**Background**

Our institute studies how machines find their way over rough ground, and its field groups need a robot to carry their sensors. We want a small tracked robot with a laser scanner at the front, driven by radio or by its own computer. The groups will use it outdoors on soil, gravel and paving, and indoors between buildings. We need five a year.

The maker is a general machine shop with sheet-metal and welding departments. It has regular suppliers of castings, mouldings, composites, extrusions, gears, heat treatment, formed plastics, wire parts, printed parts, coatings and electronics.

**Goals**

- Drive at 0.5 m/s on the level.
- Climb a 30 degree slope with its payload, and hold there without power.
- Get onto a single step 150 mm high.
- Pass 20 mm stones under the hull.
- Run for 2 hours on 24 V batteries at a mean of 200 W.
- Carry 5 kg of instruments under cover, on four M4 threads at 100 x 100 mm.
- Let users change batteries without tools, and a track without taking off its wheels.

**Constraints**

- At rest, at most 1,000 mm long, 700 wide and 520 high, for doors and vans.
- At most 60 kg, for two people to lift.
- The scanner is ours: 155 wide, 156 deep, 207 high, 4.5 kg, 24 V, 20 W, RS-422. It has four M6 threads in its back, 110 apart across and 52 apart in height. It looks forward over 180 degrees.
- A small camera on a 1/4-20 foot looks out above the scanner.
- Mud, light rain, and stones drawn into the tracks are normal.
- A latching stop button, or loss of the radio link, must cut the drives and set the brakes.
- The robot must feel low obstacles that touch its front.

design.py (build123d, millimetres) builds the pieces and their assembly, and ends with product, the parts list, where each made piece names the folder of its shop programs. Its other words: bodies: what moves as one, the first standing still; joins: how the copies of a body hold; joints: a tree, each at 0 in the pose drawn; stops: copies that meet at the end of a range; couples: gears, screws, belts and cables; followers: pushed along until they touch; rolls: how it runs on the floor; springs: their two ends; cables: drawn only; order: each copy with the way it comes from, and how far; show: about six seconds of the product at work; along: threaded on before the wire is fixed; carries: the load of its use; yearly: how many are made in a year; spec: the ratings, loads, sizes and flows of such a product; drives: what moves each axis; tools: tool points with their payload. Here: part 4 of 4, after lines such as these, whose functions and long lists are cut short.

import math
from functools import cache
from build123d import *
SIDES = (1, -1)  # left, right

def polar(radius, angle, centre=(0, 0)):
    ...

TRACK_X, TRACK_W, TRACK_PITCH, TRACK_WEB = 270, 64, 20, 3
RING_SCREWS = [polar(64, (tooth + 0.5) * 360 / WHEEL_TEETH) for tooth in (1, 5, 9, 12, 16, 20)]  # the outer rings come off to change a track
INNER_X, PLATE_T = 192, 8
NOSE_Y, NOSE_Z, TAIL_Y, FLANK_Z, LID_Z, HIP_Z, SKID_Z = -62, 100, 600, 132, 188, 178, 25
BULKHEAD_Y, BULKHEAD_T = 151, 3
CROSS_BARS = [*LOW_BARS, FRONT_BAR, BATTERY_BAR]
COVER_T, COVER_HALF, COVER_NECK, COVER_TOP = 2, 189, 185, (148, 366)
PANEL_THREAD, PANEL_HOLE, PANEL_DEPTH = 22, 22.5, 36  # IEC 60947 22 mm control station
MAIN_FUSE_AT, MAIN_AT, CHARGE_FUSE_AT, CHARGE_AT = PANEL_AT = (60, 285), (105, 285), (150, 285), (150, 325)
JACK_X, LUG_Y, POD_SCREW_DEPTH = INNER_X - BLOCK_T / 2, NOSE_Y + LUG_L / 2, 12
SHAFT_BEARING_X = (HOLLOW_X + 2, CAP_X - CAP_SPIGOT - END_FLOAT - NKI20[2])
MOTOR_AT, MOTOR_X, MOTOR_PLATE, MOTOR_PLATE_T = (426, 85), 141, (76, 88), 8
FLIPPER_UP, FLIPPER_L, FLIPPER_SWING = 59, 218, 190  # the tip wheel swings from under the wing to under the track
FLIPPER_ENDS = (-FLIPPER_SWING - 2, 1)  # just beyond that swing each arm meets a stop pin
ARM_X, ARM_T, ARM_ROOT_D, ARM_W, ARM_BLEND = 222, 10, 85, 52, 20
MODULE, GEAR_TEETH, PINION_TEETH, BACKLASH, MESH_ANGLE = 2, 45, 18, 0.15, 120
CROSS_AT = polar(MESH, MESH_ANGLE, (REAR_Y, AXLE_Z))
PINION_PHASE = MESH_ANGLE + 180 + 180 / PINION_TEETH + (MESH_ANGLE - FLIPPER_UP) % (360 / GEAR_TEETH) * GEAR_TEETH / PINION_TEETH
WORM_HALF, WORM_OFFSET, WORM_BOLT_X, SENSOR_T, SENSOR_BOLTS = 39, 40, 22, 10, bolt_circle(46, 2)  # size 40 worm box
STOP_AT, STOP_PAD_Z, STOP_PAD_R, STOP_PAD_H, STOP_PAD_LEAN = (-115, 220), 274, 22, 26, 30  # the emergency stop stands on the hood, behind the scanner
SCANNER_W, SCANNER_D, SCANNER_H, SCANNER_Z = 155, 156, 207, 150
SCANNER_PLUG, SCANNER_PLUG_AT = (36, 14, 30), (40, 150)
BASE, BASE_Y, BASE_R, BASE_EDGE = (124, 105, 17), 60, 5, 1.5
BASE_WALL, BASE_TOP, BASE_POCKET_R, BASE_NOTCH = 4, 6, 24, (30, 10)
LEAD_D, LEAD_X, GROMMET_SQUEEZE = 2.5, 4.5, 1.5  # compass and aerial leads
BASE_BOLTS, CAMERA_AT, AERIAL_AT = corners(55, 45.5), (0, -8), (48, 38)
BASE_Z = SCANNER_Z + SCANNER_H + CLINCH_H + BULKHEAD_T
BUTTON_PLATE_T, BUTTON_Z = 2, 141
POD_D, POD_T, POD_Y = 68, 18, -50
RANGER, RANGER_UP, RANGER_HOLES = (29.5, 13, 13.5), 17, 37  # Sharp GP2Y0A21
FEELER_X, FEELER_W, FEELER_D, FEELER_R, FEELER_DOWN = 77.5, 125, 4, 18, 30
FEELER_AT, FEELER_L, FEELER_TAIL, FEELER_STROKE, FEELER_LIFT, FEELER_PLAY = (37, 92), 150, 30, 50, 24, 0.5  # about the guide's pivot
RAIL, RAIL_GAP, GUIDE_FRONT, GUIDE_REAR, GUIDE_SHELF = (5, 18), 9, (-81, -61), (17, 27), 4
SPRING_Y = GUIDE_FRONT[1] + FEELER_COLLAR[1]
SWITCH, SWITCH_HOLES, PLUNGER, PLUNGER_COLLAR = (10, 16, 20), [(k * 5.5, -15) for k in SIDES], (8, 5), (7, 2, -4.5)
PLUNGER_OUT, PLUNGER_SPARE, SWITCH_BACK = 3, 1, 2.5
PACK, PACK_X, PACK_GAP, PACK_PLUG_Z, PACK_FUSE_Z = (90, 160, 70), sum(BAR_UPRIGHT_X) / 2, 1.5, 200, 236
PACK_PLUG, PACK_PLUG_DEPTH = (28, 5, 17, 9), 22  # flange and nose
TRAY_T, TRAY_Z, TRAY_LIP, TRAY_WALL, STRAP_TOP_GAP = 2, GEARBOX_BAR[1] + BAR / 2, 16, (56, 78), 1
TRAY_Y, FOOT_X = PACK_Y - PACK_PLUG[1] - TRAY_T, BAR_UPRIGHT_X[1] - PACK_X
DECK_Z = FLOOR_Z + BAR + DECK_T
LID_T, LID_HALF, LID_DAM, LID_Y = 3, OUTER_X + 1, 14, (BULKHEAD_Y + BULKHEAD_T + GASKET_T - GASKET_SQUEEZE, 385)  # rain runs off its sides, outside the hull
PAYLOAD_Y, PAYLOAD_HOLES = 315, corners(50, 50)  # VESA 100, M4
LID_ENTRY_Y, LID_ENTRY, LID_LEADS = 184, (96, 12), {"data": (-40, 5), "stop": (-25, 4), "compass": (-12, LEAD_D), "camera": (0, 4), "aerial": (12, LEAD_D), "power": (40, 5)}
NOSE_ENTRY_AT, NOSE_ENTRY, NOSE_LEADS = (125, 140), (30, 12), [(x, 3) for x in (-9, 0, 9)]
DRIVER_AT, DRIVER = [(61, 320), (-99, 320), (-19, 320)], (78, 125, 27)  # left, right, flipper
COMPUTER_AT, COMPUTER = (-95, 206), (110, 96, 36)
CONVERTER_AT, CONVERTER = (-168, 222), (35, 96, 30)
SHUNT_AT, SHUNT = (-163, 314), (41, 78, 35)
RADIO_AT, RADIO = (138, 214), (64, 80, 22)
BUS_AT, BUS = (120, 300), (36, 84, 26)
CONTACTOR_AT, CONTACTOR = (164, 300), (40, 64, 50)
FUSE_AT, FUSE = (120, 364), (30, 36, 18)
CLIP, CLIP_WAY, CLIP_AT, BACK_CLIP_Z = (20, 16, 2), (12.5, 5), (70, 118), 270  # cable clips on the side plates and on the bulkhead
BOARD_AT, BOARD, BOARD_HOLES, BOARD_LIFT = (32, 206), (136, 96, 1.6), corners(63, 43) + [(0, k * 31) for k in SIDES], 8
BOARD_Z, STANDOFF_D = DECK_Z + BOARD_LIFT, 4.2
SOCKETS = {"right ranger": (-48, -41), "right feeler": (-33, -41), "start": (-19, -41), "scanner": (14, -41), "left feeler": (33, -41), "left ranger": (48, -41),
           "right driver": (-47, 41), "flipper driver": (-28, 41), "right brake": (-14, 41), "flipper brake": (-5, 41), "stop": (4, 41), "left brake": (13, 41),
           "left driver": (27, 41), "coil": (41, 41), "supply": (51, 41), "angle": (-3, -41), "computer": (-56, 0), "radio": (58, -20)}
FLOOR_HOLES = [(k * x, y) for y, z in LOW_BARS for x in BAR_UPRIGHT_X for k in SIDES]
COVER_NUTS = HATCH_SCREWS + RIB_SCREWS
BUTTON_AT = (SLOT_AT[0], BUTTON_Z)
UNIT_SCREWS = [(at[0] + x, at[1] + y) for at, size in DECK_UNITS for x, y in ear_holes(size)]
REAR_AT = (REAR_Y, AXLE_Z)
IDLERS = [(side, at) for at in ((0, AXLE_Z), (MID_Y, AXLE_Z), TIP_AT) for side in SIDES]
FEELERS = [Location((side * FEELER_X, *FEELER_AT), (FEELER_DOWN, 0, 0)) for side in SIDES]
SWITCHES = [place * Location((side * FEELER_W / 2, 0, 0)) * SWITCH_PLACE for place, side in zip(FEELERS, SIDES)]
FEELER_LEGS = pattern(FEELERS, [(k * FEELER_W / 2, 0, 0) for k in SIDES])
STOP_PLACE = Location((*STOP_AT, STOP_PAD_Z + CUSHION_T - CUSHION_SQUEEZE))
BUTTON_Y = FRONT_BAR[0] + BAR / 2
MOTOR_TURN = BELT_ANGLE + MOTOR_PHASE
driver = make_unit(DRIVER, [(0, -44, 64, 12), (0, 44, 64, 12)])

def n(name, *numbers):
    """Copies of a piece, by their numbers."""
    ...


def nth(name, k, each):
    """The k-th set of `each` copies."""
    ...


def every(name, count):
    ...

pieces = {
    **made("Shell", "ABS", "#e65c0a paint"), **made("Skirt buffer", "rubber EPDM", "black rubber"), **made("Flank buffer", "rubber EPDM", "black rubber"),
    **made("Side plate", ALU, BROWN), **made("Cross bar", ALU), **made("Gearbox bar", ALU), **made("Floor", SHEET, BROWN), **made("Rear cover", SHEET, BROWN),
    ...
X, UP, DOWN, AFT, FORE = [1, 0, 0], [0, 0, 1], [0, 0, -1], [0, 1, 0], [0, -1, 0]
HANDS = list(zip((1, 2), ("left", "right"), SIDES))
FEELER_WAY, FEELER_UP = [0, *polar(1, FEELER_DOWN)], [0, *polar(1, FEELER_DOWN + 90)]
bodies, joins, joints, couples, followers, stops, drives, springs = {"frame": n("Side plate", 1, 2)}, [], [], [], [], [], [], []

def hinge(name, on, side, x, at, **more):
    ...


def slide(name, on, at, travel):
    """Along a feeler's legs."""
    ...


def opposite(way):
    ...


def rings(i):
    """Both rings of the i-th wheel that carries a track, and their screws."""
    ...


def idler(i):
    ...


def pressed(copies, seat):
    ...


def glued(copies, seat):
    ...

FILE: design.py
for k, hand, side in HANDS:
    flipper = f"{hand} flipper"
    bodies[flipper] = (n("Flipper gear", k) + nth("Flipper bush", k, 2) + n("Flipper arm", k) + nth("Arm screw", k, 6) + n("Tip axle", k) + nth("Tip screw", k, 4)
                       + n("Gear seal", k) + nth("Idler bearing inner", k + 4, 2) + n("Bearing spacer", k + 4) + n("End washer", k + 4) + n("End screw", k + 4))
    hinge(flipper, "frame", side, ARM_X, REAR_AT, range=list(FLIPPER_ENDS))
    stops += [{"joint": flipper, "at": end, "between": [f"Flipper arm-{k}", pin]} for end, pin in zip(FLIPPER_ENDS, nth("Stop pin", k, 2))]
    pressed(nth("Flipper bush", k, 2), f"Flipper gear-{k}")

    drive = f"{hand} drive"
    bodies[drive] = (n("Drive shaft", k) + n("Drive wheel", k) + rings(k + 4) + nth("Drive key", k, 4) + n("Shaft pulley", k) + n("Pulley spacer", k)
                     + n("Shaft bearing inner", k) + n("Needle bearing inner", k) + n("End washer", k + 6, k + 8) + n("End screw", k + 6, k + 8))
    bodies[f"{hand} motor"] = n("Gearmotor shaft", k) + n("Motor pulley", k) + n("Pulley set screw", k) + n("Motor bearing inner", k)
    hinge(drive, "frame", side, SHAFT_BEARING_X[1], REAR_AT)
    hinge(f"{hand} motor", "frame", side, MOTOR_X, MOTOR_AT)
    couples.append({"follows": f"{hand} motor", "drive": drive, "between": [f"Motor pulley-{k}", f"Shaft pulley-{k}"], "belt": f"Drive belt-{k}"})
    # Motor 0.4 N m at 3480 rpm, head 26:1, belt 40:24, 80% efficient in all
    drives.append({"joint": drive, "by": [f"Track gearmotor-{k}", f"Gearmotor shaft-{k}"], "rated": 14, "peak": 24, "speed": 480, "brake": True})
    pressed(n("Shaft bearing inner", k) + n("Needle bearing inner", k), f"Drive shaft-{k}")
    pressed(n("Motor bearing inner", k), f"Gearmotor shaft-{k}")
    pressed(n("Motor bearing outer", k), f"Bearing plate-{k}")
    pressed(n("Shaft seal", k), f"Axle cap-{k}")
    pressed(n("Cross bearing outer", k), f"Side plate-{k}")

    for i, place in ((k, "front"), (k + 2, "middle"), (k + 4, "tip")):
        wheel = f"{hand} {place} wheel"
        bodies[wheel] = [idler(i)] + nth("Idler bearing outer", i, 2) + (rings(i) if place != "tip" else [])
        hinge(wheel, flipper if place == "tip" else "frame", side, TRACK_X, IDLERS[i - 1][1])
        pressed(nth("Idler bearing outer", i, 2), idler(i))
        if place != "tip":
            couples.append({"follows": wheel, "drive": drive, "between": [idler(i), f"Drive wheel-{k}"], "belt": f"Track-{k}"})

    lift, bumper, roller, tappet = [f"{hand} {name}" for name in ("feeler", "bumper", "roller", "plunger")]
    bodies[lift] = n("Feeler guide", k) + nth("Feeler spring", k, 2) + n("Feeler switch", k) + nth("Switch screw", k, 2)
    bodies[bumper] = n("Feeler", k) + nth("Feeler collar", k, 2) + nth("Feeler set screw", k, 2) + nth("Roller stop", k, 2)
    bodies[roller], bodies[tappet] = n("Feeler sleeve", k), n("Switch plunger", k)
    hinge(lift, "frame", side, FEELER_X, FEELER_AT, range=[-FEELER_LIFT, 0])
    # The springs press with 4 N at rest and 10 N at the end of the stroke; the tracks meet a wall after half of it
    slide(bumper, lift, FEELERS[k - 1] * Location((0, (GUIDE_FRONT[0] + GUIDE_REAR[1]) / 2, 0)), [0, FEELER_STROKE])
    hinge(roller, bumper, side, FEELER_X, polar(-FEELER_L, FEELER_DOWN, FEELER_AT))
    slide(tappet, lift, SWITCHES[k - 1], [-PLUNGER_SPARE, PLUNGER_OUT])
    outer_collar = f"Feeler collar-{3 * k - 2}"
    stops += [{"joint": lift, "at": end, "between": [f"Feeler guide-{k}", "Floor-1"]} for end in (-FEELER_LIFT, 0)]
    stops += [{"joint": bumper, "at": end, "between": [outer_collar, f"Feeler guide-{k}"]} for end in (0, FEELER_STROKE)]
    followers.append({"joint": tappet, "between": [f"Switch plunger-{k}", outer_collar], "toward": 1})
    springs += [{"copy": copy, "from": [lift, list((leg * Location((0, GUIDE_REAR[0], 0))).position)], "to": [bumper, list((leg * Location((0, SPRING_Y, 0))).position)]}
                for copy, leg in zip(nth("Feeler spring", k, 2), FEELER_LEGS[2 * k - 2:])]
    glued(nth("Pivot pin", k, 2), f"Feeler saddle-{k}")
    pressed(nth("Roller stop", k, 2), f"Feeler-{k}")
    glued(nth("Skirt buffer", k, 2) + n("Flank buffer", k) + n("Cable clip", k), f"Side plate-{k}")
    glued(n("Battery pad", k), f"Battery hatch-{k}")
    pressed(nth("Fuse nut", k, 2), f"Battery tray-{k}")

bodies["cross shaft"] = (n("Cross shaft") + n("Worm hub") + n("Worm key") + n("Sensor rotor") + n("Collar") + n("Rotor set screw") + n("Collar screw")
                         + every("Pinion", 2) + every("Cross bearing inner", 2) + n("End washer", 11, 12) + n("End screw", 11, 12))
hinge("cross shaft", "frame", 1, 0, CROSS_AT)
couples += [{"follows": "cross shaft", "drive": "left flipper", "ratio": -GEAR_TEETH / PINION_TEETH, "between": ["Pinion-1", "Flipper gear-1"]},
            {"follows": "right flipper", "drive": "cross shaft", "ratio": -PINION_TEETH / GEAR_TEETH, "between": ["Flipper gear-2", "Pinion-2"]}]
# The same motor and 258:1; the worm box is rated 36 N m and its clutch slips at 55; spur stage 45:18
drives.append({"joint": "left flipper", "by": ["Flipper gearmotor-1", "Worm hub-1"], "rated": 85, "peak": 130, "speed": 32, "brake": True})
glued(n("Name plate"), "Scanner bracket-1")
glued(n("Compass") + n("Lead grommet"), "Camera base-1")
glued(n("Cable clip", 3) + every("Nose grommet", 2) + n("Lid gasket"), "Bulkhead-1")
glued(n("Lid grommet"), "Bay lid-1")
glued(n("Shell rib"), "Shell-1")
glued(every("Rib washer", 2), "Rear cover-1")
pressed(every("Board standoff", 6), "Deck-1")
pressed(every("Cover nut", len(COVER_NUTS)), "Rear cover-1")
pressed(every("Payload nut", 4), "Bay lid-1")
pressed(every("Base nut", 4), "Bulkhead-1")
pressed(every("Torque bush", 2), "Gearbox bar-1")
BARS = every("Cross bar", len(CROSS_BARS)) + n("Gearbox bar")
for i, bar in enumerate(BARS, 1):
    pressed(nth("Frame dowel", i, 2) + nth("Frame dowel", i + len(BARS), 2), bar)

def put(copies, way=None, travel=40):
    return {"put": copies, "from": list(way), "travel": travel} if way else {"put": copies}


def group(name, way, travel, *steps):
    return [{"group": name, "steps": list(steps)}, put([f"@{name}"], way, travel)]


def bearing(use, k):
    return n(f"{use} bearing inner", k) + n(f"{use} bearing outer", k)


def shaft_end(k, way):
    return [put(n("End washer", k), way, 10), put(n("End screw", k), way, 20)]


def ported_ring_steps(i, back):
    return [put(n("Ported ring", i), back, 10), put(nth("Ring screw", i + 6, len(RING_SCREWS)), back, 15)]


def idler_steps(i, out, back):
    return [*group(f"idler {i}", out, 90, put([idler(i)]), *(ported_ring_steps(i, back) if i <= 4 else []),
                   put(bearing("Idler", 2 * i - 1), back), put(n("Bearing spacer", i), out, 60), put(bearing("Idler", 2 * i), out)), *shaft_end(i, out)]


WAYS = {k: ([side, 0, 0], [-side, 0, 0]) for k, hand, side in HANDS}
KEY_WAY = [0, *polar(1, PINION_PHASE)]
order = [put(n("Side plate", 1))]
for i, bar in enumerate(BARS, 1):
    order += group(f"bar {i}", WAYS[2][0], 40, put([bar]), put(nth("Frame dowel", i, 2), X, 15), put(nth("Frame dowel", i + len(BARS), 2), WAYS[2][0], 15),
                   *([put(every("Torque bush", 2), AFT)] if bar == BARS[-1] else []))
order += [put(nth("Frame screw", 1, len(BARS)), X),
          *group("worm drive", WAYS[2][0], 450, put(n("Cross shaft")), put(n("Worm key"), KEY_WAY, 10), put(n("Flipper gearmotor") + n("Worm hub"), X, 260), put(n("Collar"), X, 190),
                 put(n("Angle sensor") + n("Sensor rotor"), WAYS[2][0], 190), put(every("Sensor screw", 2), WAYS[2][0]),
                 put(n("Rotor set screw") + n("Collar screw"), opposite(KEY_WAY), 60)),
          put(every("Gearbox screw", 2), AFT), put(n("Side plate", 2), WAYS[2][0]), put(nth("Frame screw", 2, len(BARS)), WAYS[2][0])]
for k, (out, back) in WAYS.items():
    order += [put(n("Hollow axle", k), back, 70), put(nth("Hollow axle screw", k, 6), back), put(n("Stub axle", k, k + 2), out), put(nth("Axle screw", k, 4), back),
              put(n("Tension block", k), back), put(nth("Block screw", k, 4), back), put(nth("Slot washer", k + 4, 2), out, 10), put(nth("Tail screw", k, 2), out),
              put(n("Jack lug", k), back), put(nth("Lug screw", k, 2), out), put(n("Jack screw", k), FORE, 70),
              put(nth("Stop pin", k, 2), out), put(nth("Stop washer", k, 2), back, 10), put(nth("Stop screw", k, 2), back),
              put(bearing("Cross", k), out), put(n("Pinion", k), out), *shaft_end(k + 10, out)]
for k, (out, back) in WAYS.items():
    order += [*group(f"flipper hub {k}", out, 60, put(n("Flipper gear", k)), put(n("Flipper bush", 2 * k - 1), back), put(n("Flipper bush", 2 * k), out), put(n("Gear seal", k), out)),
              put(n("Gear guard", k), out, 60), put(nth("Guard screw", k, 4), out),
              *group(f"arm {k}", out, 60, put(n("Flipper arm", k)), put(n("Tip axle", k), out), put(nth("Tip screw", k, 4), back)),
              put(nth("Arm screw", k, 6), out),
              *group(f"track motor {k}", DOWN, 120, put(n("Track gearmotor", k) + n("Gearmotor shaft", k)), put(n("Motor plate", k), out, 60), put(nth("Motor screw", k, 4), out),
                     put(n("Motor pulley", k), out, 50), put(n("Pulley set screw", k), [0, *polar(-1, MOTOR_TURN)], 20),
                     {"put": n("Drive belt", k), "in_place": "wound"},  # endless: slipped on slack, and tightened by sliding the motor
                     put(nth("Motor pillar", k, 4), out, 20), put(nth("Plate washer", k, 4), back, 10), put(nth("Plate screw", k, 4), back, 20),
                     *group(f"bearing plate {k}", out, 20, put(n("Bearing plate", k)), put(bearing("Motor", k), back, 10))),
              put(nth("Slot washer", k, 4), out, 10), put(nth("Pillar screw", k, 4), out),
              *group(f"drive shaft {k}", out, 100, put(n("Drive shaft", k)), put(bearing("Shaft", k), back, 60), put(n("Bearing sleeve", k), out, 100), put(bearing("Needle", k), out, 70)),
              *group(f"cap {k}", out, 60, put(n("Axle cap", k)), put(n("Shaft seal", k), out)), put(nth("Cap screw", k, 4), out),
              put(n("Pulley spacer", k), back), put(nth("Drive key", 2 * k - 1, 2), UP, 8), put(nth("Drive key", 2 * k, 2), DOWN, 8),
              put(n("Shaft pulley", k), back), *shaft_end(k + 8, back),
              *group(f"drive wheel {k}", out, 90, put(n("Drive wheel", k)), *ported_ring_steps(k + 4, back)),
              *shaft_end(k + 6, out), *idler_steps(k, out, back), *idler_steps(k + 2, out, back), *idler_steps(k + 4, out, back),
              put(n("Track", k), out, 80), put(n("Flange ring", k, k + 2, k + 4), out, 10),
              put([screw for i in (k, k + 2, k + 4) for screw in nth("Ring screw", i, len(RING_SCREWS))], out, 15)]
floor_steps = [put(n("Floor"))]
for k, (out, back) in WAYS.items():
    floor_steps += [*group(f"guide {k}", FEELER_WAY, 70, put(n("Feeler guide", k)), put(n("Feeler saddle", k), FEELER_UP),
                           put(n("Pivot pin", 2 * k - 1), opposite(X), 22), put(n("Pivot pin", 2 * k), X, 22),
                           put(nth("Feeler collar", k, 2), FEELER_UP, 20), put(nth("Feeler spring", k, 2), FEELER_UP, 20)),
                    put(nth("Saddle screw", k, 4), FORE),
                    # The sleeve goes onto the wire before its legs are bent
                    *group(f"feeler {k}", opposite(FEELER_WAY), 120, put(n("Feeler", k)),
                           *[{"put": copies, "along": f"Feeler-{k}"} for copies in (n("Feeler sleeve", k), nth("Roller stop", k, 2))]),
                    put(nth("Feeler set screw", k, 2), FEELER_UP, 10), put(n("Feeler switch", k) + n("Switch plunger", k), FEELER_UP, 15), put(nth("Switch screw", k, 2), FEELER_UP, 20)]
    order += [*group(f"pod {k}", UP, 40, put(n("Range pod", k)), put(n("Ranger", k), AFT), put(nth("Ranger screw", k, 2), AFT)),
              put(n("Pod washer", k), UP, 70), put(n("Pod screw", k), UP, 90), put(n("Cable clip", k), back, 10)]
order += [*group("start button", AFT, 20, put(n("Button plate")), put(n("Start button"), FORE, 50), put(n("Panel nut", 5), AFT, 50)), put(every("Button plate screw", 2), AFT, 15),
          *group("bulkhead", UP, 200, put(n("Bulkhead")), put(every("Base nut", 4), DOWN, 5), put(every("Nose grommet", 2), FORE, 5), put(n("Scanner bracket"), FORE), put(n("Bracket screw", 3, 4), AFT),
                 put(n("Name plate"), FORE, 5)),
          put(every("Bulkhead screw", 4), FORE, 240), *group("floor", DOWN, 120, *floor_steps),
          put(every("Floor screw", len(FLOOR_HOLES)), DOWN), put(every("Lip screw", 2) + n("Bracket screw", 1, 2), FORE, 120),
          *group("deck", UP, 250, put(n("Deck")), put(every("Board standoff", 6), DOWN), put(n("Control board"), UP), put(every("Board screw", 6), UP),
                 put(every("Motor driver", 3) + n("Computer") + n("Scanner converter") + n("Shunt regulator") + n("Radio") + n("Bus block") + n("Contactor") + n("Control fuse"), UP),
                 put(every("Unit screw", len(UNIT_SCREWS)), UP)),
          put(every("Deck screw", 4), UP, 150), put(n("Lid gasket"), AFT, 10),
          *group("lid", AFT, 10, put(n("Bay lid")), put(every("Payload nut", 4), DOWN, 5), put(n("Lid grommet"), UP, 5)), put(every("Lid screw", 4) + every("Payload screw", 4), UP),
          put(n("Scanner") + n("Scanner window") + n("Scanner display"), FORE, 200), put(every("Scanner screw", 4), AFT), put(n("Cable clip", 3), AFT, 10),
          *group("camera", UP, 40, put(n("Camera base")), put(n("Camera"), UP), put(n("Camera screw"), DOWN), put(n("Aerial"), UP), put(n("Compass"), DOWN),
                 put(n("Lead grommet"), DOWN)),
          put(every("Base screw", 4), UP)]
for k in WAYS:
    order += group(f"tray {k}", UP, 100, put(n("Battery tray", k)), put(nth("Fuse nut", k, 2), AFT, 5), put(n("Pack plug", k), AFT), put(n("Panel nut", k + 5), FORE), put(n("Pack fuse", k), FORE),
                   put(nth("Fuse screw", k, 2), FORE))
order += [put(every("Battery strap", 4), UP), put(every("Strap screw", 8), UP, 100),
          *group("rear cover", AFT, 150, put(n("Rear cover")), put(every("Cover nut", len(COVER_NUTS)), FORE, 5), put(every("Rib washer", 2), AFT, 5),
                 put(n("Main fuse") + n("Main switch") + n("Charge socket") + n("Charge fuse"), AFT, 50), put(every("Panel nut", 4), FORE, 50)),
          put(every("Cover screw", 8), AFT)]
order += [put(nth("Skirt buffer", k, 2) + n("Flank buffer", k), out, 10) for k, (out, back) in WAYS.items()]
order += [*group("shell", UP, 400, put(n("Shell")), put(n("Shell rib"), DOWN, 60), put(n("Stop gasket"), UP, 5), put(n("Stop button"), UP, 50), put(n("Panel nut", 8), DOWN, 50)),
          *[put(nth("Shell washer", k, 3), out, 5) for k, (out, back) in WAYS.items()],
          *[put(nth("Skirt screw", k, 2) + n("Flank screw", k), out, 22) for k, (out, back) in WAYS.items()],
          put(n("Rib washer", 3, 4), AFT, 5), put(every("Rib screw", 2), AFT, 22), put(every("Battery", 2), AFT, 200)]
for k in WAYS:
    order += [*group(f"hatch {k}", AFT, 20, put(n("Battery hatch", k)), put(n("Battery pad", k), FORE, 10)), put(nth("Hatch screw", k, 2), AFT, 15)]


def cable(d, colour, *corners, first="frame"):
    """A cable through these corners, each rounded to 3.3 diameters; it starts on the body `first`, and lies on the frame."""
    points = [Vector(*corner) for corner in corners]
    ways = [(b - a).normalized() for a, b in zip(points, points[1:])]
    through = [(points[0], ways[0])]
    for corner, before, after in zip(points[1:], ways, ways[1:]):
        back = 3.3 * d * math.tan(math.radians(before.get_angle(after)) / 2)
        through += [(corner - before * back, before), (corner + after * back, after)]
    through.append((points[-1], ways[-1]))
    return {"d": d, "finish": f"{colour} rubber",
            "through": [["frame" if i else first, [round(v, 2) for v in p], [round(v, 3) for v in way]] for i, (p, way) in enumerate(through)]}


def rise(terminal, z):
    return terminal, (*terminal[:2], z)


def drop(z, terminal):
    return rise(terminal, z)[::-1]


def hop(d, colour, start, z, end):
    return cable(d, colour, *rise(start, z), *drop(z, end))


def terminal(at, size, x, y):
    return at[0] + x, at[1] + y, DECK_Z + size[2]


def socket(name, x=0):
    return BOARD_AT[0] + SOCKETS[name][0] + x, BOARD_AT[1] + SOCKETS[name][1], BOARD_Z + BOARD[2]


def bus(pole, k):
    """Eight terminals on each pole."""
    return terminal(BUS_AT, BUS, 7.5 * (k % 4 - 1.5), {"minus": 16, "drives": -16}[pole] + 16 * (k // 4 - 0.5))


def driver(k, x, end, row=46):
    """On a driver's front (-1) or rear (1) strip."""
    return terminal(DRIVER_AT[k], DRIVER, x, row * end)


def from_panel(at, x, y, z=0):
    return (at[0] + x, TAIL_Y + COVER_T - PANEL_DEPTH, at[1] + z), (at[0] + x, y, at[1] + z)


def from_plug(side, x):
    return [(side * PACK_X + x, y, PACK_PLUG_Z) for y in (TRAY_Y + TRAY_T - PACK_PLUG_DEPTH, WELL_Y)]


def from_pack_fuse(side, z):
    return [(side * PACK_X + 4, y, PACK_FUSE_Z + z) for y in (TRAY_Y - FUSE[2], WELL_Y)]


def through_lid(lead, top, low):
    return [(LID_LEADS[lead][0], LID_ENTRY_Y, z) for z in (top, low)]


def through_bulkhead(side, lead):
    x, z = side * NOSE_ENTRY_AT[0] + NOSE_LEADS[lead][0], NOSE_ENTRY_AT[1]
    return [(x, BULKHEAD_Y + y, z) for y in (-16, 16)]


def through_clip(side, up):
    return [(side * (INNER_X - CLIP_OUT), CLIP_AT[0] + y, CLIP_AT[1] + up) for y in (-16, 24)]


def from_ranger(side):
    x, z = side * JACK_X, NOSE_Z + POD_D / 2 + RANGER_UP - 6
    return (x, POD_Y - 3, z), (x, -33, z), (side * 166, -33, 92), (side * 166, 30, 92), *through_clip(side, 3)


def from_feeler(side):
    """With a bight, for the guide's swing."""
    x, y, z = (SWITCHES[SIDES.index(side)] * Location((0, side * SWITCH[1] / 2, -SWITCH[2] / 2))).position
    return (x, y, z), (side * 165, y, z), (side * 165, -8, 58), (side * 165, 36, 96), *through_clip(side, -3)


def motor_socket(side, y):
    return side * (MOTOR_X - 85), MOTOR_AT[0] + y, MOTOR_AT[1] + 36


def to_worm_drive(x, low, socket_at):
    """Out under the lid, and up to a socket of the flipper's motor."""
    return (x, WELL_Y + 20, low), (x, WELL_Y + 20, socket_at[1]), (x, *socket_at)


WORM_SOCKET, WORM_BRAKE_SOCKET = (CROSS_AT[0] + WORM_OFFSET - 36, CROSS_AT[1] + 120), (CROSS_AT[0] + WORM_OFFSET - 32, CROSS_AT[1] + 151)
CLIP_OUT, WELL_Y = CLIP[2] + CLIP_WAY[1] / 2, LID_Y[1] + 7
PLUG_Y, PLUG_Z = BULKHEAD_Y + SCANNER_PLUG[1] - 4, SCANNER_Z + SCANNER_PLUG_AT[1] - SCANNER_PLUG[2] / 2
DUCT_Y, NOTCH_LEAD_Z = BULKHEAD_Y + BULKHEAD_T + CLIP_OUT, BASE_Z + BASE_NOTCH[1] / 2

# Rails
#   packs, 21 to 29.4 V, 30 A each: plug, 30 A fuse beside it, 30 A main fuse, main switch, contactor's input; each limits its own charge to 5 A, so a full one may join an empty one
#   charge, 29.4 V, 8 A: charge socket, 10 A fuse, and a heavy link to the main switch's input
#   drives, battery volts, 23 A rated and 45 A peak: contactor's output, bus block, three drivers (15 A peak each); the shunt regulator takes their braking current above 30.5 V
#   control, battery volts, 3 A: contactor's input, heavy link, 5 A fuse, control board; it feeds the three converters
#   stop loop, battery volts, 1 A: control rail through the stop button and the radio's relay; it feeds the contactor's coil and the three brakes, each switched by a MOSFET
#   24 V, 1.25 A (converter on the deck): scanner.  12 V, 2 A (board): computer, radio
#   5 V, 1 A (board): controller, rangers, angle sensor, feeler switches, start button.  USB (computer): camera, compass
# Each motor has a phase cable and a Hall and encoder cable to its driver, and a brake cable to the board. Each driver has PWM, direction and enable from the board,
# and a ready contact; the brakes' signal runs through all three, so a fault closes every brake. A CAN bus takes counts, speed, current and faults from the drivers to the computer.
# The computer commands the board's controller over its 5 V UART; its RS-422 port is the scanner's.
cables = [
    *[cable(4.5, "red", *from_plug(side, 4), *from_pack_fuse(side, -6)[::-1]) for side in SIDES],
    cable(4.5, "red", *from_pack_fuse(1, 6), (PACK_X + 4, WELL_Y, 281), *from_panel(MAIN_FUSE_AT, -4, 480, -4)[::-1]),
    cable(4.5, "red", *from_pack_fuse(-1, 6), (4 - PACK_X, WELL_Y, 292), *from_panel(MAIN_FUSE_AT, -4, 480, 4)[::-1]),
    cable(4.5, "black", *from_plug(1, -4), (PACK_X - 4, WELL_Y, 125), *drop(125, bus("minus", 4))),
    cable(4.5, "black", *from_plug(-1, -4), (-PACK_X - 4, WELL_Y, 168), *drop(168, bus("minus", 5))),
    cable(4.5, "red", *from_panel(MAIN_FUSE_AT, 5, 545), *from_panel(MAIN_AT, -4, 545)[::-1]),
    cable(4.5, "red", *from_panel(MAIN_AT, -3, 540, 5), *from_panel(CHARGE_FUSE_AT, -4, 540, 5)[::-1]),
    cable(4.5, "red", *from_panel(MAIN_AT, 4, 500, -4), (160, WELL_Y + 12, MAIN_AT[1] - 4), (160, WELL_Y + 12, 160), *drop(160, terminal(CONTACTOR_AT, CONTACTOR, -4, 15))),
    hop(4.5, "red", terminal(CONTACTOR_AT, CONTACTOR, 6, -15), 132, bus("drives", 3)),
    hop(4.5, "red", terminal(CONTACTOR_AT, CONTACTOR, 6, 15), 132, terminal(FUSE_AT, FUSE, 9, 0)),
    cable(3, "red", *from_panel(CHARGE_AT, 4, 545), *from_panel(CHARGE_FUSE_AT, 4, 545)[::-1]),
    cable(3, "black", *from_panel(CHARGE_AT, -4, 500), (170, WELL_Y + 12, 290), (170, WELL_Y + 12, 150), *drop(150, bus("minus", 7))),
    hop(3.5, "red", bus("drives", 0), 103, driver(0, 20, -1)),
    hop(3.5, "black", bus("minus", 0), 103, driver(0, 12, -1)),
    hop(3.5, "red", bus("drives", 5), 116, driver(1, 24, -1)),
    hop(3.5, "black", bus("minus", 2), 126, driver(1, 12, -1)),
    hop(3.5, "red", bus("drives", 4), 108, driver(2, 27, -1)),
    hop(3.5, "black", bus("minus", 1), 108, driver(2, 12, -1)),
    hop(3, "red", bus("drives", 6), 152, terminal(SHUNT_AT, SHUNT, 6, -22)),
    hop(3, "black", bus("minus", 6), 156, terminal(SHUNT_AT, SHUNT, -6, -22)),
    hop(2.5, "red", terminal(FUSE_AT, FUSE, -9, 0), 146, socket("supply", 2)),
    hop(2.5, "black", bus("minus", 3), 131, socket("supply", -2)),
    hop(3, "grey", terminal(CONTACTOR_AT, CONTACTOR, -10, 0), 141, socket("coil")),
    # The stop button's lead lies in a loop on the lid, so that the shell can be lifted off and its plug pulled
    cable(4, "yellow", *rise((*STOP_AT, STOP_PLACE.position.Z - PANEL_DEPTH), 198), (STOP_AT[0], 365, 198), (-160, 365, 198), (-160, 195, 198), (-80, LID_ENTRY_Y, 222),
          *through_lid("stop", 222, 135), *drop(135, socket("stop"))),
    hop(6, "orange", driver(0, 26, 1), 165, motor_socket(1, 5)),
    hop(4.5, "grey", driver(0, -4, 1), 140, motor_socket(1, -6)),
    hop(6, "orange", driver(1, 24, 1), 165, motor_socket(-1, 5)),
    hop(4.5, "grey", driver(1, -4, 1), 140, motor_socket(-1, -6)),
    *[cable(d, colour, *rise(driver(2, x - DRIVER_AT[2][0], 1), 150), *to_worm_drive(x, 150, WORM_SOCKET)) for d, colour, x in ((6, "orange", 7), (4.5, "grey", -7))],
    hop(3, "blue", socket("left brake"), 130, (MOTOR_X - 116, MOTOR_AT[0], MOTOR_AT[1] + 32)),
    hop(3, "blue", socket("right brake"), 132, (116 - MOTOR_X, MOTOR_AT[0], MOTOR_AT[1] + 32)),
    cable(3, "blue", *rise(socket("flipper brake"), 166), *to_worm_drive(0, 166, WORM_BRAKE_SOCKET)),
    cable(3, "grey", *rise(socket("angle"), 170), (-36, WELL_Y + 20, 170), (-36, WELL_Y + 20, 196), *drop(196, (-WORM_HALF - SENSOR_T / 2, CROSS_AT[0], CROSS_AT[1] + 35))),
    *[hop(3, "grey", socket(f"{axis} driver"), 100, driver(k, -16, -1)) for k, axis in enumerate(("left", "right", "flipper"))],
    hop(3, "purple", terminal(COMPUTER_AT, COMPUTER, 44, 29), 112, driver(1, -28, -1)),
    hop(3, "purple", driver(1, -28, 1, 40), 104, driver(2, -28, 1, 40)),
    hop(3, "purple", driver(2, -20, 1, 40), 104, driver(0, -28, 1, 40)),
    hop(4, "grey", socket("computer"), 113, terminal(COMPUTER_AT, COMPUTER, 44, -2)),
    hop(4, "black", socket("radio"), 100, terminal(RADIO_AT, RADIO, -22, 12)),
    hop(4, "blue", terminal(RADIO_AT, RADIO, -22, 21), 118, terminal(COMPUTER_AT, COMPUTER, 44, 18)),
    hop(4, "black", socket("scanner"), 107, terminal(CONVERTER_AT, CONVERTER, 0, 30)),
    *[cable(5, "black", (LID_LEADS[lead][0], PLUG_Y, PLUG_Z), (LID_LEADS[lead][0], PLUG_Y, 250), *through_lid(lead, 215, low), *via, *drop(low, end))
      for lead, low, via, end in (("power", 152, [(0, 215, 152)], terminal(CONVERTER_AT, CONVERTER, 0, -30)), ("data", 128, [], terminal(COMPUTER_AT, COMPUTER, -30, -28)))],
    cable(4, "black", (0, BASE_Y + CAMERA_AT[1] + 14, 425), (0, 82, 425), (0, 125, 386), (0, DUCT_Y, 386), (0, DUCT_Y, 245),
          *through_lid("camera", 215, 114), *drop(114, terminal(COMPUTER_AT, COMPUTER, 40, -28))),
    cable(LEAD_D, "black", (-20, BASE_Y + 20, NOTCH_LEAD_Z), (-20, 88, NOTCH_LEAD_Z), (-LEAD_X, 100, NOTCH_LEAD_Z), (-LEAD_X, DUCT_Y, NOTCH_LEAD_Z), (-LEAD_X, DUCT_Y, 245),
          *through_lid("compass", 215, 120), *drop(120, terminal(COMPUTER_AT, COMPUTER, 10, -28))),
    cable(LEAD_D, "black", (AERIAL_AT[0] - 2, BASE_Y + AERIAL_AT[1] - 2, BASE_Z + BASE[2] - BASE_TOP - 2), (30, 85, NOTCH_LEAD_Z), (LEAD_X, 96, NOTCH_LEAD_Z),
          (LEAD_X, DUCT_Y, NOTCH_LEAD_Z), (LEAD_X, DUCT_Y, 245), *through_lid("aerial", 215, 130), *drop(130, terminal(RADIO_AT, RADIO, -15, -20))),
    cable(3, "grey", (BUTTON_AT[0], BUTTON_Y + PANEL_DEPTH, BUTTON_Z), (BUTTON_AT[0], 84, BUTTON_Z), (BUTTON_AT[0], 110, BUTTON_Z - 13), *through_bulkhead(-1, 2), *drop(146, socket("start"))),
    *[cable(3, "grey", *from_ranger(side), *through_bulkhead(side, 1 + side), *drop(116, socket(f"{hand} ranger"))) for k, hand, side in HANDS],
    *[cable(2.5, "red", *from_feeler(side), *through_bulkhead(side, 1), *drop(132, socket(f"{hand} feeler")), first=f"{hand} feeler") for k, hand, side in HANDS],
]

product = {
    "name": "II tracked all-terrain robot",
    "yearly": 5,
    "pieces": pieces, "bodies": bodies, "joins": joins, "joints": joints, "stops": stops, "couples": couples, "followers": followers,
    "drives": drives, "springs": springs, "cables": cables, "order": order,
    # The wheels run on the tracks, and the tracks on the floor
    "rolls": {"along": FORE, "wheels": [[f"{hand} drive", f"Drive wheel-{k}"] for k, hand, side in HANDS]},
    "tools": [{"on": "Bay lid-1", "at": [0, PAYLOAD_Y, LID_Z + LID_T], "payload_kg": 5}],
    "show": [{"move": {"roll": 400}, "seconds": 1.5}, {"move": {"left flipper": -60}, "seconds": 2}, {"move": {"roll": -300}, "seconds": 1.5},
             {"move": {"left flipper": 0}, "seconds": 2}],
    "carries": [{"on": ["Bay lid-1"], "newtons": 50}],
    "spec": {"grams": 45000,
             "size": [866, 624, 465], "volts": 24, "watts": 200, "run_hours": 2,
             "loads": [{"on": "Tip axle-1", "newtons": 390, "way": [0, *polar(1, FLIPPER_UP + 90)]},  # the flipper drive's 85 N m, all on one arm
                       *[{"joint": f"{hand} drive", "newton_metres": 24} for k, hand, side in HANDS]]},
}
